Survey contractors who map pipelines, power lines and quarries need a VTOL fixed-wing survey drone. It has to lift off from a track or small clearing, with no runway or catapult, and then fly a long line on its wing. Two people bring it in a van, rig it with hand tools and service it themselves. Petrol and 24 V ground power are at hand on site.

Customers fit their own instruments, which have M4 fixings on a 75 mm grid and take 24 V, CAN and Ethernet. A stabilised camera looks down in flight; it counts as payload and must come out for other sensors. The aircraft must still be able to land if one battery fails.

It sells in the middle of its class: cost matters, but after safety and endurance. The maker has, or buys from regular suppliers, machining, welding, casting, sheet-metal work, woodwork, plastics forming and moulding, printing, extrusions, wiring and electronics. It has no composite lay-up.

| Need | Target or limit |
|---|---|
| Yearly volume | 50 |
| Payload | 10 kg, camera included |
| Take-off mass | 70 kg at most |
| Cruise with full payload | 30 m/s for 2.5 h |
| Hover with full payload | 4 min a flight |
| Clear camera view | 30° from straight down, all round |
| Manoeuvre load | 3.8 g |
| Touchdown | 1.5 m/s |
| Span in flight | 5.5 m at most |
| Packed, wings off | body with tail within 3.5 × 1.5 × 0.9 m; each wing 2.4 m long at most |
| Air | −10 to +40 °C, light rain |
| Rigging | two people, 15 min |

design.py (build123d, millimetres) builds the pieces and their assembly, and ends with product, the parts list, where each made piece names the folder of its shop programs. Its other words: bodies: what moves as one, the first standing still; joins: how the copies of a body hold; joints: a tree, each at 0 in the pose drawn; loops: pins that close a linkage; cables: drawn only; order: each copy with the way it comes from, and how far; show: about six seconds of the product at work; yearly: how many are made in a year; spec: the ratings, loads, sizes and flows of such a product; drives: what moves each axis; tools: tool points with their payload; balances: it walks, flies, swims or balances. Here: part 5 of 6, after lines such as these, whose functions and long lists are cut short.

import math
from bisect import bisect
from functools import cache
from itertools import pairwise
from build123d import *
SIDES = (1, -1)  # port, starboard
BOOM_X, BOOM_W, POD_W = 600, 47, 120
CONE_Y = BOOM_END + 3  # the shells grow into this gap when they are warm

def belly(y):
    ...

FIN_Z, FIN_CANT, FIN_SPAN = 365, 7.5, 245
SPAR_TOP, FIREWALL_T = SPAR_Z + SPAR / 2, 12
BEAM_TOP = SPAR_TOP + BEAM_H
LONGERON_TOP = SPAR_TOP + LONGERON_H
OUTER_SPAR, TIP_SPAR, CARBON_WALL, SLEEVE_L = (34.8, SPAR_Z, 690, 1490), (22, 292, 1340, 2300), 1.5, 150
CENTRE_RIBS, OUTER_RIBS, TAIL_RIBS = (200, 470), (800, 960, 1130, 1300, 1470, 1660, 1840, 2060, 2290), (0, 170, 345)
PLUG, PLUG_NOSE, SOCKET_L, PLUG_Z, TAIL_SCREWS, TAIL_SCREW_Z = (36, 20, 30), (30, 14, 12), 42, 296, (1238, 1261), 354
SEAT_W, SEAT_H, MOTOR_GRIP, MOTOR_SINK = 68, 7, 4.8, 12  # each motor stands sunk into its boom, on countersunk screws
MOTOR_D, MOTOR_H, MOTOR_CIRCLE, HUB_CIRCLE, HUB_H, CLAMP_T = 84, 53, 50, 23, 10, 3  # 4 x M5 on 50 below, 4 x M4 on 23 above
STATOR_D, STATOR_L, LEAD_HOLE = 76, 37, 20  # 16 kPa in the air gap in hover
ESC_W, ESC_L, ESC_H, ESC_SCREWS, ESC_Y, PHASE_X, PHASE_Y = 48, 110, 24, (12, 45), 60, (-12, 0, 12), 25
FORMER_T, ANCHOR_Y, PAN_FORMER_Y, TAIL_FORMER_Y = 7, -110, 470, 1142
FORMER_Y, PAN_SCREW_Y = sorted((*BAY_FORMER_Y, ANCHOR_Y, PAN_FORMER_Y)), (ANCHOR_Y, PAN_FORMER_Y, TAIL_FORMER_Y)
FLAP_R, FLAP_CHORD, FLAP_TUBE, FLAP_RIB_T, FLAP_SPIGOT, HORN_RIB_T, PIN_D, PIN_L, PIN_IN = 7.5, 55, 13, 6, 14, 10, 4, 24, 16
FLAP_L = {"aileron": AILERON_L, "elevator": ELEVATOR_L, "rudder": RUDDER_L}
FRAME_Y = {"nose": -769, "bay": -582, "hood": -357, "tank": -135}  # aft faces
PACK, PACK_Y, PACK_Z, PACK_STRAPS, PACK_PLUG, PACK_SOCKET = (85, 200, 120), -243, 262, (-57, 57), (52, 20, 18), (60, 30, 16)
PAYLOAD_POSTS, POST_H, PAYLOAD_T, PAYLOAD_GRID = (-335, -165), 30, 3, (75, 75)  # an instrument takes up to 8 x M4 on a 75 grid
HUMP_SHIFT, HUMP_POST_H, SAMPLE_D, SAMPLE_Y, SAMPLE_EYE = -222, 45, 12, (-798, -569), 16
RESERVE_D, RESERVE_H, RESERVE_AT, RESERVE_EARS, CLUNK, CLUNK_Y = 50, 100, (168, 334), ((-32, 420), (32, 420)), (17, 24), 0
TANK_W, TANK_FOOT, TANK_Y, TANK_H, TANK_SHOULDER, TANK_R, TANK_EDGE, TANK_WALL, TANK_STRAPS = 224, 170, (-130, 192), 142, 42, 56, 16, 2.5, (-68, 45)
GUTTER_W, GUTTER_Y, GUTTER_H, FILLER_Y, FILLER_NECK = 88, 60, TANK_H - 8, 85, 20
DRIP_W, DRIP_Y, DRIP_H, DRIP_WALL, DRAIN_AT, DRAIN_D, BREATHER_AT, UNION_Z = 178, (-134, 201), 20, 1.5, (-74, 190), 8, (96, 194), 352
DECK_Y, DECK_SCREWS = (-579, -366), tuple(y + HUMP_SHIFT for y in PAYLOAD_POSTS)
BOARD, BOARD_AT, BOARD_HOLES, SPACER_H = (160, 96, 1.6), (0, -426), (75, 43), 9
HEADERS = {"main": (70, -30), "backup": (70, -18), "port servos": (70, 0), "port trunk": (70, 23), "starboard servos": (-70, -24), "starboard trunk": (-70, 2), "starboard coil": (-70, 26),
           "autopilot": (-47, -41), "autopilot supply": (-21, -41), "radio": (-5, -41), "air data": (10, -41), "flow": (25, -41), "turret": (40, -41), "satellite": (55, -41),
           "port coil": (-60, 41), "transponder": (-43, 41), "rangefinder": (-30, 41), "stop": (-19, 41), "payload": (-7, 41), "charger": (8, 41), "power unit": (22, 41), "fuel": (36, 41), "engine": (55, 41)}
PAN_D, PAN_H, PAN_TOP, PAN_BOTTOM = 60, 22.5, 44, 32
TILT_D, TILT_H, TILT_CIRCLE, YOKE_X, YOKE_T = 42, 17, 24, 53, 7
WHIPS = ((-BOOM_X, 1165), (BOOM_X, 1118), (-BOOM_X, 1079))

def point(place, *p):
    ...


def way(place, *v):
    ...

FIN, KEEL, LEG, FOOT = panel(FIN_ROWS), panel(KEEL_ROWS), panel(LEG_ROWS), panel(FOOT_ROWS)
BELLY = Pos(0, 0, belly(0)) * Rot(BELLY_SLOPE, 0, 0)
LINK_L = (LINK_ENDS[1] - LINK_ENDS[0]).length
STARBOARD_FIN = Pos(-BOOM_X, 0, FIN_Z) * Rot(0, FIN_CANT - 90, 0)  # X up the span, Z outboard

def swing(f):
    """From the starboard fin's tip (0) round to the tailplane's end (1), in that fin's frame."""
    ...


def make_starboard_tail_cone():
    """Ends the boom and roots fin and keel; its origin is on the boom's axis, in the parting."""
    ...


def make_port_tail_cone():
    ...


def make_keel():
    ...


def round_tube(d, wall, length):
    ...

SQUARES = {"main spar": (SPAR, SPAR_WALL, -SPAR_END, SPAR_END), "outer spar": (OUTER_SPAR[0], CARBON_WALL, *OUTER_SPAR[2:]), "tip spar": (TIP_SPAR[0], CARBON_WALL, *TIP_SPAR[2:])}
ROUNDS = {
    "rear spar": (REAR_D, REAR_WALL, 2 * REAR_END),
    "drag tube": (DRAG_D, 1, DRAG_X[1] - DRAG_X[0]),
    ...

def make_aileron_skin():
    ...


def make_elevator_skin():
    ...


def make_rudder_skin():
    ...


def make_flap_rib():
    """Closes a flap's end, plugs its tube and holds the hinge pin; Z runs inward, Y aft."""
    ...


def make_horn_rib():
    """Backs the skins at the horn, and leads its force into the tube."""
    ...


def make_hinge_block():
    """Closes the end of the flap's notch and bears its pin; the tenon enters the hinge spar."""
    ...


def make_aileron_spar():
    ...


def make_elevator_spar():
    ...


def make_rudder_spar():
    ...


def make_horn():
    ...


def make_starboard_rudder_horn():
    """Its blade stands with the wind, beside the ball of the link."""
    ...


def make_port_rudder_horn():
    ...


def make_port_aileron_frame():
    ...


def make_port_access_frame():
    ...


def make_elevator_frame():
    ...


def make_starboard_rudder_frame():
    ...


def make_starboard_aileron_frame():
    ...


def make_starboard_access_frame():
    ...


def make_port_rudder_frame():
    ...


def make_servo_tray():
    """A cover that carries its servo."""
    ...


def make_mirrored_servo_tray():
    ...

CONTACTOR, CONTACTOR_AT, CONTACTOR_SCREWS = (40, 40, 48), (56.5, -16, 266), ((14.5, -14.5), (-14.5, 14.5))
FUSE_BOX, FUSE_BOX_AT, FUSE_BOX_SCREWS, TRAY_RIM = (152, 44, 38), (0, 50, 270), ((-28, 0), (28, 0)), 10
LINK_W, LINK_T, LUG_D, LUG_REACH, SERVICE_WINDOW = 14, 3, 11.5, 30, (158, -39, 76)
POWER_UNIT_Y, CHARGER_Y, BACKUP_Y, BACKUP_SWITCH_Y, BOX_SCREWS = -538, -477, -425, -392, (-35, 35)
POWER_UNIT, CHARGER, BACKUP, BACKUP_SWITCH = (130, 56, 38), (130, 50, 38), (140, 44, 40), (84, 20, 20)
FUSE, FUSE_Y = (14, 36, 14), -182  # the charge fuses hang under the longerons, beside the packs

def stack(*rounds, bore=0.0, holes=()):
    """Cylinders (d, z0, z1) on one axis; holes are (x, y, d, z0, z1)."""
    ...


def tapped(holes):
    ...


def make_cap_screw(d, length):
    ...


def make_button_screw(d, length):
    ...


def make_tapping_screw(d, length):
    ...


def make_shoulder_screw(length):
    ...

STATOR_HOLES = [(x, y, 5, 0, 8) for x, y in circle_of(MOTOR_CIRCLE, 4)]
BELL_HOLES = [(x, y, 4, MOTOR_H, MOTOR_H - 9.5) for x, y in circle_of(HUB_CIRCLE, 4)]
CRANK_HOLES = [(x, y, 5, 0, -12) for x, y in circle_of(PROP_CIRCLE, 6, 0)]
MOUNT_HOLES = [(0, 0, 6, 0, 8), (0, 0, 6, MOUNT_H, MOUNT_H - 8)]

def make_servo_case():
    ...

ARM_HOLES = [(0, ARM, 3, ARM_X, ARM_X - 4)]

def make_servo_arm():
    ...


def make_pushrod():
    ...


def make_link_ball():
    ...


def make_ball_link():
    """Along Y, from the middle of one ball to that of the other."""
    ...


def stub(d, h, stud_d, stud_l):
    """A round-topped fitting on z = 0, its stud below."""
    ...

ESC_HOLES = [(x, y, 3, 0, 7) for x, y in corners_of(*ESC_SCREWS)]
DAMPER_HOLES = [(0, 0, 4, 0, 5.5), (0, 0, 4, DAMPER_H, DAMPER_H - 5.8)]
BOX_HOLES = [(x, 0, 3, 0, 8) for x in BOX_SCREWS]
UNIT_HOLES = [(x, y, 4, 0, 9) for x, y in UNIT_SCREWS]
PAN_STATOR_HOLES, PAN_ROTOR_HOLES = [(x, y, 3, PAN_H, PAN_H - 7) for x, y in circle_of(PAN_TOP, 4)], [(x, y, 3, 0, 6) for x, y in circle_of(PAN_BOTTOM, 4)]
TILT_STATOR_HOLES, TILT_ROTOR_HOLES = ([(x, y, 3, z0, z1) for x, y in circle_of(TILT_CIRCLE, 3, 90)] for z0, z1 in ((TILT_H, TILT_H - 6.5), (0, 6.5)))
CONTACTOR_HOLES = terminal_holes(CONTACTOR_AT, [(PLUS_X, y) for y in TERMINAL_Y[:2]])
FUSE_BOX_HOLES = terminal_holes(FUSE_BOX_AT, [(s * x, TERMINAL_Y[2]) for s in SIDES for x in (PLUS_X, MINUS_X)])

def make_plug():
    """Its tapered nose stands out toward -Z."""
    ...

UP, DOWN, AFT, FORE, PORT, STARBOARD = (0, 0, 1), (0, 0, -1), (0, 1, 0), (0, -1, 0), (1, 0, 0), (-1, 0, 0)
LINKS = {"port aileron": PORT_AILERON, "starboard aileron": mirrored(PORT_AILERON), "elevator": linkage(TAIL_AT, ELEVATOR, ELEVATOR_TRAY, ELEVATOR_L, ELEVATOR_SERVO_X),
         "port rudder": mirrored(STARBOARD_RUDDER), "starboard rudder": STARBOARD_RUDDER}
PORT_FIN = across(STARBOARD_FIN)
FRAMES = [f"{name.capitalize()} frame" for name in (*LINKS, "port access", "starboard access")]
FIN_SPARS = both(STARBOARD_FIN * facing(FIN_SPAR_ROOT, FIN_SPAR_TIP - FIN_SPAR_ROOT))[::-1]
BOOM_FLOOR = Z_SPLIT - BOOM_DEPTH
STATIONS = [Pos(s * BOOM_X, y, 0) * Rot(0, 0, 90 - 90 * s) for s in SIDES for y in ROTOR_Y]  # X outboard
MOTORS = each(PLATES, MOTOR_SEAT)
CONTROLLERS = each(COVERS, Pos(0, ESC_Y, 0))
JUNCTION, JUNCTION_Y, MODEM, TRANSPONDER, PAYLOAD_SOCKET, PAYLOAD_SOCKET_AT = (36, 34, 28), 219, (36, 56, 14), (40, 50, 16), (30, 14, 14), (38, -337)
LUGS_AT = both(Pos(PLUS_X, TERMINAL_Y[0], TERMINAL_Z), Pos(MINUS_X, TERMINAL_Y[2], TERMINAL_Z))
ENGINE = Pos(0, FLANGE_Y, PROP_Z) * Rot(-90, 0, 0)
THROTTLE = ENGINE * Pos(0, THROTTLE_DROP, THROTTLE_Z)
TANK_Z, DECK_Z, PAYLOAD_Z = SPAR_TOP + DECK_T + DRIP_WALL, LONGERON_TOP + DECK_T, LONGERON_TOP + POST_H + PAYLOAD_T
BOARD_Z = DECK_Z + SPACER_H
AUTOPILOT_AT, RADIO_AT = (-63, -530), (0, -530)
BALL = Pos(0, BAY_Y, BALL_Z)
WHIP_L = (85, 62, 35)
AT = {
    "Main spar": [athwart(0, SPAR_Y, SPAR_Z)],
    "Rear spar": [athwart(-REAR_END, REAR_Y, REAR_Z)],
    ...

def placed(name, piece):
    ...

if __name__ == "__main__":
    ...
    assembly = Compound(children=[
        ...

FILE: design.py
        *placed("Fin spar", round_tube(*ROUNDS["fin spar"])),  # Fin spar
        *placed("Port tail cone", make_port_tail_cone()),  # Port tail cone
        *placed("Starboard tail cone", make_starboard_tail_cone()),  # Starboard tail cone
        *placed("Tail plug", make_plug()),  # Tail plug
        *placed("Tail screw", make_cap_screw(5, 16)),  # Tail screw
        *placed("Keel", make_keel()),  # Keel
        *placed("Keel post", round_tube(*ROUNDS["keel post"])),  # Keel post
        *placed("Satellite aerial", stub(28, 73, 8, 20)),  # Satellite aerial
        *placed("Aileron skin", make_aileron_skin()),  # Aileron skin
        *placed("Aileron tube", round_tube(*ROUNDS["aileron tube"])),  # Aileron tube
        *placed("Elevator skin", make_elevator_skin()),  # Elevator skin
        *placed("Elevator tube", round_tube(*ROUNDS["elevator tube"])),  # Elevator tube
        *placed("Rudder skin", make_rudder_skin()),  # Rudder skin
        *placed("Rudder tube", round_tube(*ROUNDS["rudder tube"])),  # Rudder tube
        *placed("Aileron spar", make_aileron_spar()),  # Aileron spar
        *placed("Elevator spar", make_elevator_spar()),  # Elevator spar
        *placed("Rudder spar", make_rudder_spar()),  # Rudder spar
        *placed("Servo tray", make_servo_tray()),  # Servo tray
        *placed("Mirrored servo tray", make_mirrored_servo_tray()),  # Mirrored servo tray
        *placed("Elevator servo tray", make_servo_tray()),  # Elevator servo tray
        *placed("Port rudder servo tray", make_mirrored_servo_tray()),  # Port rudder servo tray
        *placed("Starboard rudder servo tray", make_servo_tray()),  # Starboard rudder servo tray
        *placed("Port aileron frame", make_port_aileron_frame()),  # Port aileron frame
        *placed("Starboard aileron frame", make_starboard_aileron_frame()),  # Starboard aileron frame
        *placed("Elevator frame", make_elevator_frame()),  # Elevator frame
        *placed("Port rudder frame", make_port_rudder_frame()),  # Port rudder frame
        *placed("Starboard rudder frame", make_starboard_rudder_frame()),  # Starboard rudder frame
        *placed("Port access frame", make_port_access_frame()),  # Port access frame
        *placed("Starboard access frame", make_starboard_access_frame()),  # Starboard access frame
        *placed("Tray screw", make_tapping_screw(2.2, 6.5)),  # Tray screw
        *placed("Hinge pin", stack((PIN_D, 0, PIN_L))),  # Hinge pin
        *placed("Hinge block", make_hinge_block()),  # Hinge block
        *placed("Flap rib", make_flap_rib()),  # Flap rib
        *placed("Horn rib", make_horn_rib()),  # Horn rib
        *placed("Horn", make_horn()),  # Horn
        *placed("Port rudder horn", make_port_rudder_horn()),  # Port rudder horn
        *placed("Starboard rudder horn", make_starboard_rudder_horn()),  # Starboard rudder horn
        *placed("Servo", make_servo_case()),  # Servo
        *placed("Servo screw", make_tapping_screw(2.9, 9.5)),  # Servo screw
        *placed("Servo arm", make_servo_arm()),  # Servo arm
        *placed("Pushrod", make_pushrod()),  # Pushrod
        *placed("Arm pin", make_shoulder_screw(4)),  # Arm pin
        *placed("Horn pin", make_shoulder_screw(6.5)),  # Horn pin
        *placed("Ball link", make_ball_link()),  # Ball link
        *placed("Link ball", make_link_ball()),  # Link ball
        *placed("Arm screw", make_button_screw(3, 12)),  # Arm screw
        *placed("Horn screw", make_tapping_screw(2.9, 13)),  # Horn screw
    ])


# ---------------------------------------------------------------- pieces
def made(material, finish, *names):
    return {name: {"folder": name.lower().replace(" ", "_"), "material": material, "finish": finish} for name in names}


def sided(*names):
    return [f"{side} {name}" for name in names for side in ("Port", "Starboard")]


def bought(name, finish, grams, holes=(), **more):
    return {"bought": name, "finish": finish, "grams": grams, **({"threads": tapped(holes)} if holes else {}), **more}


def carbon(section, area, length):
    """A plain length of stock tube, at 1.55 g/cm3."""
    return bought(f"roll-wrapped carbon fibre {section}, {length:.0f} long", "black plastic", round(area * length * 1.55e-3))


def male(d, pitch, z0, z1):
    return [{"male": True, "d": d, "pitch": pitch, "from": [0, 0, z0], "to": [0, 0, z1]}]


ALLOY, PROFILE = "aluminium 6061-T6", "aluminium 6063-T6"
WING_RIBS = [name for name in AT if name.startswith("Wing rib")]
FORMERS = ("Nose former", "Former", "Tail former")
LIFT_MOTOR = f"brushless outrunner motor {MOTOR_D} x {MOTOR_H} mm, stator {STATOR_D} x {STATOR_L}, 52 V 5 kW for five minutes in air of 40 C, 8 kW peak, with Hall sensor"
ENGINE_UNIT = "petrol engine, 100 cc flat twin 7 kW, with 1 kW starter-generator, mufflers, speed and head sensors and throttle servo"
FILLER, UNION = "dry-break fuel filler in an NBR bung 24 mm", "brass bulkhead union M8x1 with two elbows for 3 mm hose"
BALL_LINK = f"adjustable M3 pushrod with two ball links, {LINK_L:.0f} mm"
SERVO, SLIP_RING = "sealed servo 24 V 3 N m, 40 x 20, with 24 mm arm", "capsule slip ring, 12 ways 2 A, rated for 100 Mbit Ethernet"
PAN_UNIT, TILT_UNIT = (f"hollow-shaft gimbal motor {d} mm, 24 V, with encoder and driver" for d in (PAN_D, TILT_D))
# Metric screws are set with threadlocker; those that are opened in the field carry a nylon patch.
STANDARD = {
    "ISO4762 M6x55": ["Longeron bolt"], "ISO4762 M6x20": ["Boom bolt"], "ISO4762 M6x12": ["Engine screw", "Terminal screw"],
    "ISO4762 M5x55": ["Foot screw"], "ISO4762 M5x40": ["Propeller screw"], "ISO4762 M5x25": ["Frame screw"], "ISO4762 M5x16": ["Plate screw", "Tail screw"], "ISO10642 M5x12": ["Motor screw"],
    "ISO4762 M4x20": ["Rotor screw"], "ISO4762 M4x12": ["Air data screw"],
    "ISO7380 M6x20": ["Wing bolt", "Firewall screw"], "ISO7380 M4x12": ["Deck screw", "Stop screw"], "ISO7380 M4x10": ["Payload screw"],
    "ISO7380 M4x8": ["Hood screw", "Hatch screw", "Cowl screw", "Turret screw", "Damper screw", "Contactor screw", "Fuse box screw"],
    "ISO7380 M3x12": ["Tilt stator screw", "Arm screw"], "ISO7380 M3x10": ["Box screw", "Pan rotor screw"], "ISO7380 M3x8": ["Controller screw", "Pan stator screw", "Tilt rotor screw"],
    "TAPPING 3.5x13": ["Header screw", "Ignition screw"], "TAPPING 3.5x9.5": ["Shield screw", "Lip screw"],
    "TAPPING 2.9x13": ["Cover screw", "Ball screw", "Horn screw"], "TAPPING 2.9x9.5": ["Servo screw", "Board screw", "Pan screw"], "TAPPING 2.2x6.5": ["Tray screw"],
    "ISO4035 M6": ["Whip nut"], "ISO4035 M16x1": ["Arming nut"], "ISO4035 M12x0.75": ["Kill nut"],
    "ISO7089 M6": ["Firewall washer", "Terminal washer"], "ISO7089 M5": ["Frame washer"], "ISO7089 M4": ["Hump washer"], "ISO2338 4x24": ["Hinge pin"],
    "INSERT M4x6": ["Lug insert", "Tray insert"], "BEARING 6801": ["Tilt bearing outer", "Tilt bearing inner"], "FOOT 12x3": ["Ground pad"],
}
PIECES = {
    **made("ASA", "white plastic", *sided("centre top", "centre bottom", "wing top", "wing bottom", "nose strip", "fin outside", "fin inside", "leg shell", "boom top", "boom pan", "pod side"),
           "Tail top", "Tail bottom", "Pod pan", "Hood", "Hatch", "Arming bezel", "Seam strip", "Aileron skin", "Elevator skin", "Rudder skin"),
    **made("PA12", "white paint", *sided("tail corner", "tail cone"), "Keel", "Foot"),
    **made("PA12", "dark grey paint", *sided("tip cap")),
    **made("PC", "clear", "Tip lens"),
    **made("PA12", "white plastic", *FORMERS, *FRAMES, "Joiner nose", "Spar sleeve", "Hinge block", "Flap rib", "Horn rib", "Servo tray", "Mirrored servo tray", "Hood lug", "Hatch lug", "Board rail",
           *sided("centre lap"), "Tail lap", "Fin lap", "Pack stop", "Power tray", "Outlet duct"),
    **made("PA12", "black plastic", "Horn", *sided("rudder horn"), "Access cover", "Camera fairing", "Yoke", "Driven ball half", "Idle ball half", "Probe mount"),
    **{name: made("PA12", finish, like)[like] for name, finish, like in (("Elevator servo tray", "black plastic", "Servo tray"), ("Port rudder servo tray", "#6b6f76 plastic", "Mirrored servo tray"),
                                                                         ("Starboard rudder servo tray", "#6b6f76 plastic", "Servo tray"))},
    **made(ALLOY, "aluminium", "Rear spar", "Longeron", "Boom beam", "Joiner", "Pod saddle", "Boom saddle", "Saddle shim", "Rear saddle", "Longeron block",
           "Payload tray", "Turret plate", "Trunnion", "Propeller clamp", "Beam doubler", "Sample tube"),
    **{name.capitalize(): carbon(f"square tube {side:.0f} x {side - 2 * wall:.0f}", 4 * (side - wall) * wall, z1 - z0) for name, (side, wall, z0, z1) in SQUARES.items()},
    **{name: carbon(f"tube {d} x {d - 2 * wall}", math.pi * (d - wall) * wall, length)
       for name in ("Drag tube", "Tail spar", "Fin spar", "Keel post", "Aileron tube", "Elevator tube", "Rudder tube") for d, wall, length in [ROUNDS[name.lower()]]},
    **made("copper", "tinned copper", "Power link"),
    **made("aluminium 5052-H32", "aluminium", "Heat shield"),
    **made("aluminium 5052-H32", "white paint", "Engine cowl", "Cowl pan"),
    **made(ALLOY, "black paint", "Motor plate", "Rotor clamp"),
    **made(ALLOY, "white paint", "Air inlet"),
    **made(ALLOY, "#24403a paint", "Probe holder"),
    **made(PROFILE, "aluminium", "Controller cover"),
    **made("plywood", "plywood", "Inner centre rib", "Outer centre rib", "Root rib", *WING_RIBS, "Tail rib", "Aileron spar", "Elevator spar", "Rudder spar",
           *(f"{name.capitalize()} frame" for name in (*FRAME_Y, "leg")), "Firewall", "Tank floor", "Pack floor", "Avionics deck", "Turret deck", "Sole plate", "Leg web", "Aerial shelf"),
    **made("foam", "black foam", "Shock pad", "Autopilot pad"),
    **made("rubber", "black rubber", "Tread"),
    **made("HDPE", "white plastic", "Tank", "Drip tray"),
    **made("FR4", "green plastic", "Avionics board"),
    **{name: {"bought": size} for size, names in STANDARD.items() for name in names},
    "Lift stator": bought(LIFT_MOTOR, "black paint", 790, STATOR_HOLES),
    "Lift bearing": bought(LIFT_MOTOR, "steel", 19),
    "Lift bell": bought(LIFT_MOTOR, "black paint", 360, BELL_HOLES),
    "Left rotor": bought("carbon rotor blade pair 26 x 11 in, anticlockwise from above", "black plastic", 85),
    "Right rotor": bought("carbon rotor blade pair 26 x 11 in, clockwise from above", "black plastic", 85),
    "Propeller": bought("carbon pusher propeller 18 x 14 in", "black plastic", 130),
    "Motor controller": bought("potted motor controller 60 V 200 A, CAN", "black paint", 280, ESC_HOLES),
    "Crankcase": bought(ENGINE_UNIT, "aluminium", 2750),
    "Crankshaft": bought(ENGINE_UNIT, "steel", 620, CRANK_HOLES),
    **{name: bought(ENGINE_UNIT, "stainless steel", 170) for name in sided("muffler")},
    "Throttle valve": bought(ENGINE_UNIT, "brass", 8),
    "Throttle servo": bought(ENGINE_UNIT, "black plastic", 30),
    "Engine mount": bought("rubber mount 20 x 20, M6 both ends", "black rubber", 18, MOUNT_HOLES),
    "Ignition box": bought("twin ignition module 9 V 1 A", "aluminium", 170),
    "Filler cap": bought(FILLER, "black plastic", 16),
    "Filler seal": bought(FILLER, "black rubber", 4, material="rubber NBR"),
    "Fuel pickup": bought("fuel pickup with NBR bung, for 3 mm hose inside and outside", "black rubber", 8, material="rubber NBR"),
    "Clunk": bought("felt clunk filter 17 x 24, for 3 mm hose", "brass", 16),
    "Header tank": bought("air-trap header tank 0.18 L for petrol, with felt pickup and bleed screw, for 3 mm hose", "white plastic", 55),
    "Fuel breather": bought("tank breather with roll-over valve and NBR bung, for 3 mm hose", "black rubber", 8, material="rubber NBR"),
    "Fuel gauge": bought("capacitive fuel gauge 5 V, CAN, with NBR bung", "black rubber", 25, material="rubber NBR"),
    "Fuel union": bought(UNION, "brass", 14, threads=male(8, 1, 0, -FIREWALL_T - 6)),
    "Union elbow": bought(UNION, "brass", 12, threads=[{"male": False, "d": 8, "pitch": 1, "from": [0, 0, 0], "to": [0, 0, 7.5]}]),
    "Drain": bought("snap-in drain tube 8 mm, NBR", "black rubber", 3, material="rubber NBR"),
    "Hose grommet": bought("NBR grommet 5 x 8 for a 1.2 mm wall", "black rubber", 0.3, material="rubber NBR"),
    "Bushing": bought("silicone firewall bushing 10 x 14", "red rubber", 2, material="silicone"),
    **{name: bought("keyed blind-mate plug, 12 ways 5 A", "black plastic", 18) for name in ("Root plug", "Tail plug")},
    **{name: bought("floating blind-mate socket, 12 ways 5 A", "black plastic", 24) for name in ("Root socket", "Tail socket")},
    "Payload socket": bought("keyed payload socket, 24 V 2 A, CAN and Ethernet", "black plastic", 10),
    "Charge fuse": bought("sealed fuse holder with 7.5 A 58 V fuse", "black plastic", 10),
    **{name: bought(f"blind rivet nut M{d} with small countersunk head", "steel", grams, [(0, 0, d, 0, -2 * d - 2)]) for name, d, grams in (("Rivet nut", 4, 1.3), ("Beam nut", 5, 1.8), ("Joiner nut", 6, 3.8))},
    "Clinch nut": bought("self-clinching nut M4 for 0.8 mm sheet", "steel", 0.7, [(0, 0, 4, -0.75, 2)]),
    **{name: bought(f"hexagon standoff M4 x {high}, male and female", "aluminium", grams, threads=male(4, 0.7, 0, -stud) + tapped([(0, 0, 4, high, high - 10)]))
       for name, high, stud, grams in (("Standoff", POST_H, 8, 4), ("Hump standoff", HUMP_POST_H, 12, 6))},
    "Tube grommet": bought("grommet 12 x 16 for a 6 mm wall", "black rubber", 1, material="rubber"),
    "Damper": bought("rubber mount 15 x 12, M4 both ends", "black rubber", 5, DAMPER_HOLES),
    "Bolt plug": bought("rubber blanking plug for a 12 mm hole", "white rubber", 0.6, material="rubber"),
    "Tee nut": bought("pronged tee nut M5", "steel", 2.5, [(0, 0, 5, -5.5, 1.2)]),
    "Grommet": bought("cable grommet 16 x 20 for a 1.5 mm wall", "black rubber", 1, material="rubber"),
    "Lift pack": bought("lithium polymer battery 14S 52 V 14 Ah 25 C in a hard case, with protection board, thermistor and blind-mate plug", "blue plastic", 4300),
    "Pack socket": bought("sealed blind-mate battery socket 60 V 350 A, with charge and thermistor contacts", "black plastic", 70),
    "Backup pack": bought("lithium polymer battery 6S 22 V 3.3 Ah 25 C, with protection board and thermistor", "blue plastic", 510),
    **{name: bought("cam-buckle strap 25 mm", "black fabric", grams, material="fabric", flexible=True) for name, grams in (("Pack strap", 40), ("Tank strap", 40), ("Backup strap", 25))},

    "Contactor": bought("sealed contactor 60 V 500 A with precharge and 400 A fuse, coil 24 V, M6 terminals", "black plastic", 290, CONTACTOR_HOLES),
    "Fuse box": bought("sealed fuse box 60 V with four 150 A fuses and a minus bar, M6 terminals", "black plastic", 320, FUSE_BOX_HOLES),
    "Cable lug": bought("crimped tube lug 35 mm2 M6, tinned copper", "tinned copper", 12, material="copper"),
    "Power unit": bought("starter-generator power unit 1 kW, CAN, with heat sink and fan 24 V 2 W, main switch input, ground supply input and two fused 24 V outputs", "aluminium", 550, BOX_HOLES),
    "Charger": bought("14-cell charger 24 V 500 W, CAN, with heat sink and fan 24 V 2 W, two outputs with thermistor inputs", "aluminium", 430, BOX_HOLES),
    "Backup switch": bought("solid-state battery switch 24 V, on unless its key contact is closed, with a 15 A fused output and a 40 A fused starter tap", "black plastic", 55, BOX_HOLES),
    "Autopilot": bought("autopilot 5 V 2 W, two supplies and two CAN buses, with inertial units and barometer", "black plastic", 75),
    "Radio": bought("video and data radio 24 V 12 W, two aerial ports, with Ethernet switch", "aluminium", 130),
    "Link modem": bought("command link modem 24 V 3 W, CAN, two aerial ports", "aluminium", 45),
    "Transponder": bought("transponder 24 V 4 W, CAN", "aluminium", 50),
    "Satellite puck": bought("satellite receiver 5 V, CAN, with patch aerial", "black plastic", 45),
    "Satellite aerial": bought("satellite receiver 5 V, CAN, with compass and helical aerial 28 x 73", "white plastic", 45),
    **{f"{name} whip": bought(f"whip aerial {length} mm", "black plastic", 18, threads=male(6, 1, 0, 8)) for name, length in zip(("Long", "Middle", "Short"), WHIP_L)},
    "Blister aerial": bought("blister aerial 120 mm", "white plastic", 45),
    "Belly aerial": bought("transponder aerial 56 mm", "light grey plastic", 12),
    "Radar altimeter": bought("radar altimeter 5 V 1 W", "black plastic", 60),
    "Rangefinder": bought("laser rangefinder 5 V 1 W", "black plastic", 35),
    "Flow sensor": bought("optical flow sensor 5 V", "black plastic", 10),
    "Landing camera": bought("Ethernet board camera 24 V 1 W with 14 mm lens", "black plastic", 18),
    "Strobe": bought("LED strobe 24 V 3 W", "black plastic", 30),
    "Tip lamp": bought("LED position lamp 24 V 1 W", "white plastic", 10),
    "Beacon": bought("LED beacon 24 V 2 W", "clear", 14),
    "Boom vent": bought("pressure vent 12 mm", "black plastic", 4),
    "Junction": bought("potted junction box", "black plastic", 40),
    "Arming plug": bought("arming socket 16 mm with a plug of two loops, 24 V 3 A", "light grey plastic", 20, threads=male(16, 1, 0, -14)),
    "Kill button": bought("latching stop button 12 mm, three break contacts 24 V 2 A", "dark grey plastic", 10, threads=male(12, 0.75, 0, -12)),
    "Main switch": bought("key switch 12 mm, two poles 24 V 1 A", "light grey plastic", 10, threads=male(12, 0.75, 0, -12)),
    "Ground socket": bought("capped ground supply socket 16 mm, 24 V 25 A", "white plastic", 18, threads=male(16, 1, 0, -12)),
    "Servo": bought(SERVO, "black plastic", 74),
    "Servo arm": bought(SERVO, "black paint", 6, ARM_HOLES),
    "Pushrod": bought("M3 pushrod with two rod ends, 75 mm", "black plastic", 7),
    "Ball link": bought(BALL_LINK, "black plastic", 7),
    "Link ball": bought(BALL_LINK, "steel", 1),
    "Arm pin": bought("shoulder screw 4 x 6, M3", "steel", 1.5, threads=male(3, 0.5, 0, -4)),
    "Horn pin": bought("shoulder screw 4 x 6, thread-forming 3 mm", "steel", 1.5, threads=male(3, -1.2, 0, -6.5)),
    "Pan stator": bought(PAN_UNIT, "black paint", 95, PAN_STATOR_HOLES),
    "Pan rotor": bought(PAN_UNIT, "black paint", 65, PAN_ROTOR_HOLES),
    "Tilt stator": bought(TILT_UNIT, "black paint", 40, TILT_STATOR_HOLES),
    "Tilt rotor": bought(TILT_UNIT, "black paint", 28, TILT_ROTOR_HOLES),
    "Slip ring": bought(SLIP_RING, "black plastic", 8),
    "Slip ring core": bought(SLIP_RING, "black plastic", 2),
    "Camera": bought("colour and infrared camera block 24 V 5 W, Ethernet", "dark grey paint", 170),
    "Air data unit": bought("air data computer 5 V 1 W", "#1d2a44 paint", 190, UNIT_HOLES),
    "Pitot probe": bought("pitot-static probe 14 mm", "#1f3358 paint", 45),
    "Gust probe": bought("five-hole gust probe 18 mm with transducers in a 34 mm sleeve, 5 V", "#8fb6dc paint", 110),
    "Air sensor": bought("temperature and humidity sensor in a plate shield", "#c9d8ee plastic", 20),
}


def every(*names):
    return [f"{name}-{k + 1}" for name in names for k in range(len(AT[name]))]


def share(k, count, *names):
    """The copies that belong to the k-th of count like limbs."""
    return [copy for name in names for size in [len(AT[name]) // count] for copy in every(name)[k * size:(k + 1) * size]]


def place_of(copy):
    name, number = copy.rsplit("-", 1)
    return AT[name][int(number) - 1]


def listed(v):
    return [round(c, 4) for c in Vector(v)]


ROTORS = ["port front rotor", "port rear rotor", "starboard front rotor", "starboard rear rotor"]
BLADES = ["Right rotor-1", "Left rotor-1", "Left rotor-2", "Right rotor-2"]  # each turns so that its drag and its lean yaw the same way
FLAP_TUBES, FLAP_SKINS, FLAP_SPARS = (every(*(f"{name.capitalize()} {part}" for name in FLAP_L)) for part in ("tube", "skin", "spar"))
HORNS, RODS, ARM_PINS, HORN_PINS = every("Horn", *sided("rudder horn")), every("Pushrod", "Ball link"), every("Arm pin", "Arm screw"), every("Horn pin", "Horn screw")
BALLS = [[], [], [], share(0, 2, "Link ball"), share(1, 2, "Link ball")]  # at the servo's arm, and at the horn
TRAYS = every("Servo tray", "Mirrored servo tray", "Elevator servo tray", *sided("rudder servo tray"))
THROWS = [(-20, 20), (-20, 20), (-15, 25), (-25, 25), (-25, 25)]  # trailing edge up is positive on wing and tailplane
LOWER_SKINS = every(*sided("wing bottom"), "Tail bottom", *sided("fin inside"))
UPPER_SKINS = every(*sided("wing top"), "Tail top", *sided("fin outside"))


# ---------------------------------------------------------------- joins
def pairs(how, first, second):
    """Joins each copy of first to its own copy of second; either is a piece's name or a list of copies."""
    first, second = (every(v) if isinstance(v, str) else v for v in (first, second))
    count = max(len(first), len(second))
    return [[first[k * len(first) // count], second[k * len(second) // count], how] for k in range(count)]


def two(name):
    return every(*sided(name))


GLUED = [
    *((rib, to) for rib in ("Inner centre rib", "Outer centre rib") for to in ("Main spar", "Rear spar", two("centre top"), two("centre bottom"))),
    (two("centre top"), two("centre bottom")), ("Rear saddle", "Rear spar"), ("Pod saddle", "Main spar"), ("Boom saddle", "Main spar"), ("Saddle shim", "Boom saddle"), ("Longeron block", "Longeron"),
    *((f"{name.capitalize()} frame", to) for name in (*FRAME_Y, "leg") for to in ("Longeron", "Pod pan")), ("Firewall", "Pod pan"),
    ("Tank floor", "Longeron"), ("Pack floor", every("Hood frame", "Tank frame")), ("Charge fuse", "Longeron"), ("Pack socket", "Pack floor"), ("Payload socket", ["Payload tray-1"]),
    ("Power tray", "Pod pan"), ("Outlet duct", ["Longeron-1"]), ("Aerial shelf", "Nose frame"), ("Satellite puck", "Aerial shelf"), ("Beam doubler", "Boom beam"), ("Leg web", "Leg frame"), ("Leg web", "Sole plate"),
    *((two("centre lap"), to) for to in ("Inner centre rib", "Outer centre rib", two("centre top"), two("centre bottom"))), ("Seam strip", "Pod pan"), ("Seam strip", two("pod side")),
    ("Tail lap", "Tail top"), ("Tail lap", "Tail bottom"), ("Tail lap", every("Tail rib")[::2]), ("Fin lap", two("fin inside")), ("Fin lap", two("fin outside")),
    *((two("pod side"), to) for to in ("Pod pan", "Hood frame", "Tank frame", "Firewall")), ("Hatch lug", two("pod side")), ("Hood lug", "Longeron"), ("Air inlet", "Hood"),
    ("Arming bezel", "Starboard pod side"), (every("Rangefinder", "Flow sensor", "Belly aerial", "Transponder", "Probe mount"), "Pod pan"),
    ("Sole plate", "Leg frame"), (two("leg shell"), "Sole plate"), (two("leg shell"), "Pod pan"), ("Port leg shell", "Starboard leg shell"), ("Tread", "Foot"), ("Ground pad", "Keel"),
    (every("Board rail", "Autopilot pad", "Radio"), "Avionics deck"), ("Autopilot", "Autopilot pad"),  # radio, autopilot and puck by foam tape
    ("Slip ring", "Turret plate"), ("Camera", "Driven ball half"), ("Trunnion", "Idle ball half"), ("Tilt bearing outer", "Yoke"),
    ("Probe holder", "Air data unit"), ("Pitot probe", "Probe holder"), (every("Gust probe", "Air sensor"), "Probe mount"),
    *((name, "Boom beam") for name in (every("Former")[FORMER_Y.index(ANCHOR_Y)::len(FORMER_Y)], "Junction", "Link modem", "Root socket", "Tail socket")), *((name, two("boom top")) for name in FORMERS),
    ("Blister aerial", two("boom pan")), (every("Strobe", "Boom vent"), "Port boom pan"), (every("Radar altimeter", "Camera fairing"), "Starboard boom pan"), ("Landing camera", "Camera fairing"),
    ("Joiner nose", "Joiner"), ("Joiner", "Outer spar"), ("Spar sleeve", "Outer spar"), ("Tip spar", "Spar sleeve"), ("Root plug", "Root rib"), ("Tail plug", two("tail cone")),
    ("Root rib", "Joiner"), ("Drag tube", "Root rib"), ("Drag tube", WING_RIBS[0]), (WING_RIBS[0], "Joiner"), *((rib, two("nose strip")) for rib in WING_RIBS),
    *((inner, two(skin)) for inner in ("Root rib", *WING_RIBS, two("nose strip"), two("tip cap")) for skin in ("wing top", "wing bottom")), ("Tip lamp", two("tip cap")), ("Tip lens", two("tip cap")), ("Beacon", "Port tip cap"),
    *(("Tail rib", to) for to in ("Tail spar", "Tail top", "Tail bottom")),
    *((two("tail corner"), to) for to in ("Tail spar", "Tail top", "Tail bottom", "Fin spar", two("fin inside"), two("fin outside"))),
    *((two("tail cone"), to) for to in ("Fin spar", "Keel post", "Keel", two("fin inside"), two("fin outside"))), ("Keel", "Keel post"), ("Satellite aerial", "Starboard tail corner"),
    (UPPER_SKINS, LOWER_SKINS), (FLAP_SPARS, LOWER_SKINS), (FLAP_SPARS, UPPER_SKINS), ("Hinge block", FLAP_SPARS), (every(*FRAMES), LOWER_SKINS + LOWER_SKINS[:2]),
    *((rib, to) for rib in ("Flap rib", "Horn rib") for to in (FLAP_TUBES, FLAP_SKINS[::2], FLAP_SKINS[1::2])), (FLAP_SKINS, FLAP_TUBES), (FLAP_SKINS[::2], FLAP_SKINS[1::2]),
    ("Hinge pin", "Flap rib"), (HORNS, FLAP_SKINS[1::2]),
]
PRESSED = [("Lug insert", every("Hood lug", "Hatch lug")), ("Tray insert", "Power tray"),  # knurled, and melted in
           ("Tee nut", "Sole plate"), ("Clinch nut", "Cowl pan"), ("Tilt bearing inner", "Trunnion"), ("Sample tube", "Tube grommet")]
CRIMPED = [*((every("Rivet nut")[k::2], [f"Longeron-{k + 1}"]) for k in (0, 1)), ("Beam nut", "Boom beam"), ("Joiner nut", "Joiner")]  # each bulges behind the wall when it is set
SNAPPED = [(every("Filler seal", "Fuel pickup", "Fuel breather", "Fuel gauge"), "Tank"), ("Drain", "Drip tray"), ("Hose grommet", "Pod pan"), ("Bushing", "Firewall"), ("Grommet", "Boom beam"), ("Bolt plug", two("boom top")),
           ("Tube grommet", every("Nose frame", "Bay frame"))]
# The straps close with cam buckles
TIED = [("Pack strap", "Lift pack"), ("Pack strap", "Pack floor"), ("Tank strap", "Tank"), ("Backup strap", "Backup pack"), ("Backup strap", "Avionics deck")]
JOINS = [join for how, table in (("glue", GLUED), ("press", PRESSED), ("crimp", CRIMPED), ("snap", SNAPPED), ("tie", TIED), ("rests", [("Clunk", "Tank")])) for first, second in table for join in pairs(how, first, second)]


# ---------------------------------------------------------------- bodies, joints and drives
def hinge(name, on, place, axis=UP, limits=None, moves=None):
    return {"name": name, "type": "hinge", "on": on, "moves": moves or name, "at": listed(place.position), "axis": listed(way(place, *axis)), **({"range": list(limits)} if limits else {})}


def drive(joint, fixed, moving, rated, peak, speed):
    return {"joint": joint, "by": [fixed, moving], "rated": rated, "peak": peak, "speed": speed}


BODIES = {
    "airframe": ["Main spar-1"],
    **{name: [BLADES[k], *share(k, 4, "Lift bell", "Rotor clamp", "Rotor screw")] for k, name in enumerate(ROTORS)},
    "propeller": every("Crankshaft", "Propeller", "Propeller clamp", "Propeller screw"),
    "throttle": every("Throttle valve"),
    "pan": every("Pan rotor", "Slip ring core", "Pan rotor screw", "Yoke", "Tilt stator", "Tilt stator screw", "Tilt bearing outer"),
    "tilt": every("Tilt rotor", "Tilt rotor screw", "Driven ball half", "Idle ball half", "Ball screw", "Camera", "Trunnion", "Tilt bearing inner"),
}
JOINTS = [*(hinge(name, "airframe", at) for name, at in zip(ROTORS, MOTORS)), hinge("propeller", "airframe", ENGINE), hinge("throttle", "airframe", THROTTLE, limits=(0, 80)),
          hinge("pan", "airframe", BALL), hinge("tilt", "pan", BALL, STARBOARD, (-55, 110))]  # tilt 0 looks straight down; it sweeps the whole opening, and 110 parks the lenses
# With full fuel and 10 kg of payload it takes off at 66 kg. Hover then takes 5800 rpm and 5.3 N m (3.2 kW) at each rotor, or 6.0 N m (3.9 kW) in front with the payload furthest forward;
# 7200 rpm lift 1.5 times the weight. Cruise at 30 m/s takes 7700 rpm and 3 kW.
DRIVES = [*(drive(name, f"Lift stator-{k + 1}", f"Lift bell-{k + 1}", 7.2, 10, 7200 * 6) for k, name in enumerate(ROTORS)),
          drive("propeller", "Crankcase-1", "Crankshaft-1", 6, 7.9, 8500 * 6), drive("throttle", "Throttle servo-1", "Throttle valve-1", 0.3, 0.5, 300),
          drive("pan", "Pan stator-1", "Pan rotor-1", 0.3, 0.5, 60), drive("tilt", "Tilt stator-1", "Tilt rotor-1", 0.2, 0.3, 60)]
LOOPS = []
for k, (name, link) in enumerate(LINKS.items()):
    balls, square = link.get("ball"), link["tray" if BALLS[k] else "flap"][0].orientation
    shaft, near, far = (Location(at.position, square) for at in (*link["arm"], *(balls or link["arm pin"] + link["horn pin"])))
    BODIES |= {f"{name} arm": [f"Servo arm-{k + 1}", ARM_PINS[k], *BALLS[k][:1]], f"{name} rod": [RODS[k]],
               name: [FLAP_TUBES[k], *FLAP_SKINS[2 * k:2 * k + 2], *share(k, 5, "Flap rib", "Horn rib", "Hinge pin"), HORNS[k], HORN_PINS[k], *BALLS[k][1:]]}
    JOINTS += [hinge(name, "airframe", shaft, PORT, THROWS[k], f"{name} arm"), hinge(f"{name} rod", f"{name} arm", near, PORT) | ({"type": "ball"} if balls else {}),
               hinge(f"{name} hinge", "airframe", link["flap"][0], PORT, moves=name)]
    LOOPS.append({"between": [f"{name} rod", name], "at": listed(far.position), "axis": listed(way(far, *PORT)), **({"type": "ball"} if balls else {})})
    DRIVES.append(drive(name, f"Servo-{k + 1}", f"Servo arm-{k + 1}", 3, 5, 300))


# ---------------------------------------------------------------- order of assembly
def put(copies, toward=None, travel=0):
    copies = every(copies) if isinstance(copies, str) else copies
    return [{"put": copies, **({"from": listed(Vector(toward).normalized()), "travel": travel} if toward else {})}]


def along(copies, travel, axis=UP):
    """Each copy comes in along its own axis; those that come the same way share a step."""
    ways = {}
    for copy in every(copies) if isinstance(copies, str) else copies:
        ways.setdefault(tuple(listed(way(place_of(copy), *axis))), []).append(copy)
    return [step for toward, like in ways.items() for step in put(like, toward, travel)]


def outward(copies, travel):
    """The port copy from port, the starboard one from starboard."""
    copies = every(copies) if isinstance(copies, str) else copies
    return put(copies[:1], PORT, travel) + put(copies[1:], STARBOARD, travel)


def group(name, steps, toward, travel=None):
    """Built aside, then brought in; without a travel, toward is a path."""
    return [{"group": name, "steps": steps}, *(put([f"@{name}"], toward, travel) if travel else [{"put": [f"@{name}"], "path": toward}])]


def tied(name):
    return [{"put": every(name), "in_place": "tied"}]


def control_order(k):
    name, link = list(LINKS.items())[k]
    own, (frame,), (tray,) = lambda *names: share(k, 5, *names), link["flap"], link["tray"]
    ends = [step for block, pin in zip(own("Hinge block"), own("Hinge pin")) for step in along([pin], 25) + put([block], way(place_of(pin), *UP), 15)]
    flap = put([FLAP_TUBES[k]]) + along(own("Flap rib"), 25, DOWN) + along(own("Horn rib"), 15, AFT) + along(FLAP_SKINS[2 * k:2 * k + 2], 15) + ends + along([HORNS[k]], 10, DOWN)
    return [*group(f"{name} flap", flap, way(frame, *AFT), 80),
            *group(f"{name} servo", put([TRAYS[k]]) + put(own("Servo", "Servo arm"), way(tray, *UP), 40) + along(own("Servo screw"), 15), way(tray, *DOWN), 35),
            *along(share(k, 7, "Tray screw"), 12), *put([RODS[k], *BALLS[k]], way(link["rod"][0], *UP), 12), *along([ARM_PINS[k], HORN_PINS[k]], 15)]


def wing_order(k, side):
    own, inboard, frames = lambda *names: share(k, 2, *names), (-SIDES[k], 0, 0), every(FRAMES[k], FRAMES[k + 5])
    tipward, inner = (SIDES[k], 0, 0), sum(x < OUTER_SPAR[3] for x in OUTER_RIBS)
    steps = [*put(own("Joiner")), *along(own("Joiner nut"), 20), *put(own("Root rib"), inboard, 250), *put(own("Joiner nose"), inboard, 25), *put(own("Outer spar"), tipward, 170),
             *put(own(*WING_RIBS[:inner]), tipward, 700), *put(own("Spar sleeve"), tipward, 160), *put(own("Tip spar"), tipward, 160), *put(own(*WING_RIBS[inner:]), tipward, 650),
             *put(f"{side} nose strip", FORE, 30),
             *put(own("Drag tube"), inboard, 340), *put(own("Root plug"), inboard, 50), *group(f"{side.lower()} lower skin", put(f"{side} wing bottom") + along(frames, 15), DOWN, 50),
             *put([FLAP_SPARS[k]], UP, 30), *put(f"{side} tip cap", UP, 40), *put(f"{side} wing top", UP, 60), *along(own("Tip lamp"), 20), *along(own("Tip lens"), 25),
             *(along("Beacon", 20) if side == "Port" else []), *control_order(k), *along(own("Access cover"), 10, DOWN), *along(share(k + 5, 7, "Tray screw"), 12)]
    return group(f"{side.lower()} wing", steps, (SIDES[k], 0, 0), 300) + along(own("Wing bolt"), 35)


def fin_order(k, side):
    own, fin, rootward = lambda *names: share(k, 2, *names), (PORT_FIN, STARBOARD_FIN)[k], way(FIN_SPARS[k], *DOWN)
    return [*put(f"{side} tail corner", (SIDES[k], 0, 0), 30), *put(own("Fin spar"), rootward, 70), *put(f"{side} tail cone", rootward, 90), *put(own("Tail plug"), FORE, 40),
            *group(f"{side.lower()} fin skin", put(f"{side} fin inside") + along(FRAMES[k + 3], 15) + put(own("Fin lap"), way(fin, *UP), 25), way(fin, *DOWN), 40),
            *put([FLAP_SPARS[k + 3]], way(fin, *UP), 30), *put(f"{side} fin outside", way(fin, *UP), 30),
            *along(own("Keel post"), 45), *along(own("Keel"), 160, PORT), *along(own("Ground pad"), 10, DOWN), *control_order(k + 3)]


def boom_order(k, side):
    own = lambda *names: share(k, 2, *names)
    whips = [n for n, at in enumerate(WHIPS) if at[0] * SIDES[k] > 0]
    fittings = own("Blister aerial") + [every("Long whip", "Middle whip", "Short whip")[n] for n in whips] + every(*(("Strobe", "Boom vent"), ("Radar altimeter",))[k])
    pan = [*put(f"{side} boom pan"), *put(fittings, DOWN, 15), *put([f"Whip nut-{n + 1}" for n in whips], UP, 15),
           *(group("landing camera", put("Camera fairing") + [{"put": every("Landing camera"), "path": [[0, 7, 0], [0, 0, 40]]}], DOWN, 15) if side == "Starboard" else [])]
    formers, ahead = own(*FORMERS), 1 + FORMER_Y.index(ANCHOR_Y) + 1
    beam = [*put(own("Boom beam")), *put(own("Beam doubler"), FORE, 970), *put(formers[:ahead], FORE, 570), *put(formers[ahead:], AFT, 830), *along(own("Beam nut"), 15), *put(own("Junction", "Link modem", "Root socket", "Tail socket"), DOWN, 15),
            *along(own("Grommet"), 10)]
    return [*group(f"{side.lower()} beam", beam, UP, 110), *along(own("Boom bolt"), 50), *put(f"{side} boom top", UP, 90), *along(own("Bolt plug"), 10), *(step for n in (0, 1) for step in motor_order(2 * k + n)),
            *group(f"{side.lower()} boom pan", pan, DOWN, 40), *along(own("Pan screw"), 15), *(step for n in (0, 1) for step in controller_order(2 * k + n))]


def motor_order(k):
    own = lambda *names: share(k, 4, *names)
    steps = put(own("Motor plate")) + put(own("Lift stator", "Lift bearing", "Lift bell"), way(MOTORS[k], *UP), 10) + along(own("Motor screw"), 25)
    return [*group(f"motor {k + 1}", steps, UP, 30), *along(own("Plate screw"), 30)]


def controller_order(k):
    """The motor's leads hang out of the bay, and are plugged in before the cover is lifted to its place."""
    own = lambda *names: share(k, 4, *names)
    return [*group(f"controller {k + 1}", put(own("Controller cover")) + put(own("Motor controller"), UP, 10) + along(own("Controller screw"), 15), DOWN, 45), *along(own("Cover screw"), 20)]


LEG_DOWN = way(BELLY, *DOWN)
CLUNK_STEP = {"put": every("Clunk"), "turn": {"at": [0, CLUNK_Y, TANK_Z + TANK_WALL], "axis": PORT, "angle": 90}, "path": [[0, FILLER_Y - CLUNK_Y + CLUNK[0] / 2, 5], [0, 0, 150]]}  # upright, through the filler's hole
ENGINE_PARTS = every("Crankcase", "Crankshaft", *sided("muffler"), "Throttle valve", "Throttle servo")
ORDER = [
    *put("Main spar"), *put("Pod saddle", DOWN, 60), *put("Longeron", UP, 20), *put("Longeron block", AFT, 150), *along("Longeron bolt", 65), *along("Rivet nut", 15),
    *put("Leg frame", DOWN, 30), *put("Tank floor", UP, 50), *put("Tank frame", FORE, 660), *group("pack floor", put("Pack floor") + along("Pack socket", 10), FORE, 40),
    *put("Hood frame", FORE, 440), *put("Bay frame", FORE, 210), *put("Nose frame", FORE, 20), *along("Tube grommet", 15), *put("Aerial shelf", FORE, 15), *along("Satellite puck", 10),
    *put(every("Charge fuse", "Outlet duct"), DOWN, 90),
    *group("firewall", [*put("Firewall"), *put("Heat shield", AFT, 10), *along("Shield screw", 20), *along(every("Bushing", "Fuel union"), 25), *along("Union elbow", 10),
                        *along("Engine mount", 10), *along("Firewall washer", 10), *along("Firewall screw", 30), *along("Ignition box", 10), *along("Ignition screw", 20)], AFT, 30),
    *along("Frame washer", 10), *along("Frame screw", 30),
    *group("cowl pan", put("Cowl pan") + along("Clinch nut", 5), AFT, 60), *along("Lip screw", 15),
    *outward("Inner centre rib", 460), *outward("Outer centre rib", 190), *put("Rear spar", PORT, 1320), *put(two("centre lap"), FORE, 30),
    *group("pod pan", [*put("Pod pan"), *put(every("Rangefinder", "Flow sensor", "Transponder", "Seam strip"), UP, 60), *put(every("Belly aerial", "Hose grommet"), DOWN, 10)], [[0, 0, -18], listed(LEG_DOWN * 190)]),
    *put(two("pod side"), UP, 200), *put("Hood lug", UP, 50), *along("Hatch lug", 15, DOWN), *along("Lug insert", 15), *along("Arming bezel", 10), *along(every("Arming plug", "Kill button", "Main switch", "Ground socket"), 20),
    *({"put": [nut], "path": [listed(way(place_of(nut), *UP) * 50), [0, 0, 230]]} for nut in every("Arming nut", "Kill nut")),
    *put("Leg web", LEG_DOWN, 140), *group("foot", [*put("Sole plate"), *along("Tee nut", 10), *along(["Shock pad-1"], 10, DOWN), *along(["Shock pad-2"], 10, DOWN), *put("Foot", LEG_DOWN, 10),
                                                    *along("Foot screw", 115), *along("Tread", 10, DOWN)], LEG_DOWN, 80), *outward(two("leg shell"), 70),
    *put(two("centre bottom"), DOWN, 40), *({"put": [skin], "path": [[0, 0, 20], [90 * s, 0, 0], [0, 0, 220]]} for s, skin in zip(SIDES, two("centre top"))),
    *put(ENGINE_PARTS, AFT, 200), *along("Engine screw", 20),
    *along("Engine cowl", 130), *along("Cowl screw", 15),
    *put("Boom saddle", DOWN, 60), *outward("Saddle shim", 20), *outward("Rear saddle", 75), *boom_order(0, "Port"), *boom_order(1, "Starboard"),
    *group("tail", [*put("Tail spar"), *put(every("Tail rib")[2:], PORT, 550), *put(every("Tail rib")[:2], STARBOARD, 400), *put("Tail lap", FORE, 30), *put("Tail bottom", DOWN, 25), *along("Elevator frame", 15),
                    *put("Elevator spar", UP, 25), *put("Tail top", UP, 25), *fin_order(0, "Port"), *fin_order(1, "Starboard"), *control_order(2), *along("Satellite aerial", 30)], AFT, 70),
    *along("Tail screw", 25), *wing_order(0, "Port"), *wing_order(1, "Starboard"),
    *group("power tray", put("Power tray") + along("Tray insert", 10), UP, 230), *along(every("Contactor", "Fuse box"), 220), *along(every("Contactor screw", "Fuse box screw"), 220),
    *({"put": [lug], "path": [[-17 * s, 0, 0], [0, 24, 0], [0, 0, 200]]} for s, lug in zip(SIDES, every("Cable lug")[::2])),
    *along(every("Cable lug")[1::2] + every("Power link"), 200), *along("Terminal washer", 200), *along("Terminal screw", 210),
    {"put": every("Drip tray"), "turn": {"at": [0, DRIP_Y[1], TANK_Z - DRIP_WALL + DRIP_H], "axis": STARBOARD, "angle": 20}, "path": [[0, -10, 0], [0, 0, 180]]}, *along("Drain", 210),
    {"put": every("Header tank"), "path": [[0, -12, 0], [0, 0, 150]]}, *along("Header screw", 20),
    *group("tank", put("Tank") + [CLUNK_STEP] + along(every("Filler seal", "Filler cap"), 15) + along(every("Fuel pickup", "Fuel breather", "Fuel gauge"), 140), UP, 170), *tied("Tank strap"),
    *({"put": [pack], "path": [[0, -12, 0], [0, 0, 230]]} for pack in every("Lift pack")), *put("Pack stop", UP, 190), *along("Stop screw", 20), *tied("Pack strap"),
    *group("avionics", [*put("Avionics deck"), *along(every("Power unit", "Charger", "Backup pack", "Backup switch"), 10), *along("Box screw", 15), *tied("Backup strap"),
                        *along(every("Board rail", "Autopilot pad", "Radio"), 10), *along(every("Autopilot", "Avionics board"), 10), *along("Board screw", 15)], UP, 230),
    *along("Hump washer", 10), *along(every("Standoff", "Hump standoff"), 20), *along("Payload tray", 110), *along("Payload socket", 10), *along("Payload screw", 15),
    *group("turret", [*put("Yoke"), *put(every("Pan stator", "Pan rotor"), UP, 10), *along("Pan rotor screw", 15),
                      *group("ball", [*put("Driven ball half"), *put(every("Tilt stator", "Tilt rotor"), PORT, 10), *along("Tilt rotor screw", 15), *put("Camera", STARBOARD, 30),
                                      *put("Idle ball half", STARBOARD, 30), *along("Ball screw", 45)], DOWN, 80),
                      *along("Tilt stator screw", 20), *put(every("Tilt bearing outer", "Tilt bearing inner"), STARBOARD, 10), *along("Trunnion", 40),
                      *group("turret deck", put("Turret deck") + along("Damper", 10) + along("Damper screw", 15), UP, 25), *put("Turret plate", UP, 10), *along(every("Pan stator screw", "Turret screw"), 15), *put(every("Slip ring", "Slip ring core"), UP, 35)], UP, 280),
    *along("Deck screw", 15), *along("Sample tube", 220),
    *group("probe head", [*put("Probe mount"), *along("Air data unit", 10), *along("Air data screw", 90), *along("Probe holder", 15), *along("Pitot probe", 50), *along("Gust probe", 200),
                          *along("Air sensor", 15)], FORE, 20),
    *group("hood", put("Hood") + along("Air inlet", 60), UP, 240), *along("Hood screw", 15), *put("Hatch", UP, 90), *along("Hatch screw", 15),
    *along(BLADES, 20), *along("Rotor clamp", 10), *along("Rotor screw", 30), *along("Propeller", 30), *along("Propeller clamp", 10), *along("Propeller screw", 45),
]


# ---------------------------------------------------------------- cables
def cable(d, colour, *corners, bodies=("airframe", "airframe")):
    """Straight runs through the corners, rounded to four diameters; its last point lies on the second body."""
    p = [Vector(c) for c in corners]
    runs = [(b - a).normalized() for a, b in pairwise(p)]
    room = [(b - a).length / (1.02 if k in (0, len(p) - 2) else 2.04) for k, (a, b) in enumerate(pairwise(p))]
    marks = [(p[0], runs[0])]
    for k, (u, v) in enumerate(pairwise(runs)):
        back = min(max(4 * d * math.tan(math.radians(u.get_angle(v)) / 2), 2 * d), room[k], room[k + 1])
        marks += [(p[k + 1] - u * back, u), (p[k + 1] + v * back, v)]
    return {"d": d, "finish": f"{colour} rubber", "through": [*([bodies[0], listed(at), listed(u)] for at, u in marks), [bodies[1], listed(p[-1]), listed(runs[-1])]]}


def flip(s, *points):
    return [(s * x, y, z) for x, y, z in points]


BOX_Z = LONGERON_TOP - POWER_UNIT[2]  # the terminals of power unit and charger face down, to starboard of their heat sinks


def header(name):
    return BOARD_AT[0] + HEADERS[name][0], BOARD_AT[1] + HEADERS[name][1], BOARD_Z + 9


def off_board(name, z):
    """From a header at the board's side or aft edge, down through the deck."""
    x, y, top = header(name)
    drop = (x, DECK_Y[1] - 4) if HEADERS[name][1] > BOARD[1] / 2 - 10 else (math.copysign(86, x), min(max(y, BACKUP_Y - 28), BACKUP_Y + 30))
    return [(x, y, top), (*drop, top + 6), (*drop, z)]


def lane(x, z, end=0):
    """Beside the lift packs, through the windows of the frames."""
    return [(x, FRAME_Y["hood"] - 10, z), (x, end, z)]


def from_aft_edge(name, x, z):
    return [*off_board(name, z + 22), (x * 0.85, DECK_Y[1] - 22, z)]


def past_leg(x, z, end):
    """Along a lane, and down through the corner of the leg frame."""
    out = x + math.copysign(8.5, x)
    return [*lane(x, z, -122), (out, -76, z - 11), (out, end, z - 10.5)]


def under_spar(x, z, turn, inboard):
    """From a lane past the leg frame; it turns in under the fuse box, and passes below the spar."""
    *before, (out, _, low) = past_leg(x, z, turn)
    return [*before, (out, turn, max(low, belly(turn) + 5.5)), ((out + inboard) / 2, (turn + 70) / 2, 265), (inboard, 70, 266), (inboard, 138, 269.2)]


def into_servo(k, *before):
    return [*before, *(point(AT["Servo"][k], 0, 0, z) for z in (-50, -24))]


def along_boom(s, x, z, end):
    """From the junction's inboard side over the rear spar, and aft through the formers."""
    y = JUNCTION_Y + (x - 569)
    return flip(s, (BOOM_X - JUNCTION[0] / 2, y, 311), (x, y, 311), (x, 400, 311), (x + 8, 450, z), (x + 8, end, z))


def to_fin(s, dx, dy):
    return flip(s, (BOOM_X + dx, CONE_Y + PLUG[2], PLUG_Z + 3), (BOOM_X + dx, 1285, 306), (BOOM_X + dx, 1420 + dy, 306), (BOOM_X + dx - 1, 1420 + dy, 372))


def up_fin(dy, turns):
    along_chord = lambda x, part: point(STARBOARD_FIN, x, FIN(x)[0] + part * (FIN(x)[1] - FIN(x)[0]) + dy, 0)
    return [along_chord(60, 0.31), along_chord(130, 0.31), along_chord(FIN_SPAN - 15, 0.47), *(point(STARBOARD_FIN * swing(f), 0, 1648 + 20 * f + dy, 0) for f in turns)]


def motor_leads(k):
    """Three phases and the Hall sensor's lead; they lie along the controller's back, long enough to plug in below the boom."""
    cables, toward = [], way(CONTROLLERS[k], *FORE).Y
    for d, x, (dx, dy) in zip((6.3, 6.3, 6.3, 2.5), (*PHASE_X, 19), ((-3.2, -1.9), (0, 3.7), (3.2, -1.9), (5.6, 3.4))):
        start = point(CONTROLLERS[k], x, PHASE_Y, ESC_H + (4 if d > 3 else 0))
        at = STATIONS[k].position + Vector(-toward * dx, -toward * dy, 0)
        cables.append(cable(d, "black" if d > 3 else "grey", start, start + ((0, 30 * toward, 1) if d > 3 else (0, 8 * toward, 6)), at + (0, 0, BOOM_FLOOR + ESC_H + 5), at + (0, 0, BEAM_TOP + SEAT_H)))
    return cables


def lift_cables(s, k):
    socket_y, socket_x, socket_side = PACK_Y + PACK[1] / 2 + PACK_SOCKET[2], PACK[0] / 2, (PACK[0] + PACK_SOCKET[0]) / 2
    lugs = [point(at, 0, -LUG_REACH, LUG_D / 2) for at in LUGS_AT[2 * k:2 * k + 2]]
    (out, back), y = ((-28, -36), (-56, -48))[k], CHARGER_Y + 17
    cables = [*(cable(11, colour, (s * socket_x, socket_y, z), (s * socket_x, socket_y + 16, z), (lug.X, -74, lug.Z), lug) for colour, z, lug in zip(("red", "black"), (292.5, 275.5), lugs)),
              cable(3, "grey", *(from_aft_edge("port coil", 90.5, 289), [*off_board("starboard coil", 305), (-90.5, -380, 289)])[k], *past_leg(s * 90.5, 289, -28),
                    *flip(s, (92, -8, 292), (CONTACTOR_AT[0] + CONTACTOR[0] / 2, -8, 292))),
              cable(3, "red", (out, y, BOX_Z), (out, y, 303), (out, y + 20, 303), (s * 74, y + 36, 303), (s * 90.5, -390, 298), *lane(s * 90.5, 298, -230), *flip(s, (97, -212, 310), (97, FUSE_Y - FUSE[1] / 2, 310))),
              cable(3, "red", *flip(s, (97, FUSE_Y + FUSE[1] / 2, 310), (97, -156, 310), (93, -143, 301), (90, -131, 297.2), (socket_side, -131, 297.2))),
              cable(4, "black", (back, y, BOX_Z), (back, y, 297), (back, y + 28, 297), (s * 70, y + 42, 297), (s * 90.5, -384, 293.5), *lane(s * 90.5, 293.5, -131), (s * socket_side, -131, 293.5))]
    for pole, colour in enumerate(("black", "red")):
        x, y, end = FUSE_BOX[0] / 2, 36 + 9.5 * pole, BOOM_X - 8 + 16 * pole
        front, rear = (point(CONTROLLERS[2 * k + n], 0, ESC_L / 2, 0).Y for n in (0, 1))
        cables += [cable(8.5, colour, *flip(s, (x, y, 290), (end, y, 290), (end, -200, 290), (end, -300, 283.5), (end, front, 283.5))),
                   cable(8.5, colour, *flip(s, (x, y, 299.5), (575, y, 299.5), (636 - 10 * pole, y, 304), (636 - 10 * pole, 82, 324), (636 - 10 * pole, 310, 324),
                                            (628 - 10 * pole, 420, 298), (BOOM_X + 8 - 16 * pole, 640, 283.5), (BOOM_X + 8 - 16 * pole, rear, 283.5)))]
    return [*cables, *motor_leads(2 * k), *motor_leads(2 * k + 1)]


def to_boom(s, x, y, z, out, turn):
    """From the radio's front down through the bay frame, and out through the centre wing's nose."""
    return [(x, RADIO_AT[1] - 40, 370), (x, -603, 370), (x, -603, 298), *flip(s, (60, -560, z), (97, -420, z)), *past_leg(s * 97, z, -20), *flip(s, (out, 14, 280), (out - 3, y, 280), (116, y, 291), (turn, y, 289))]
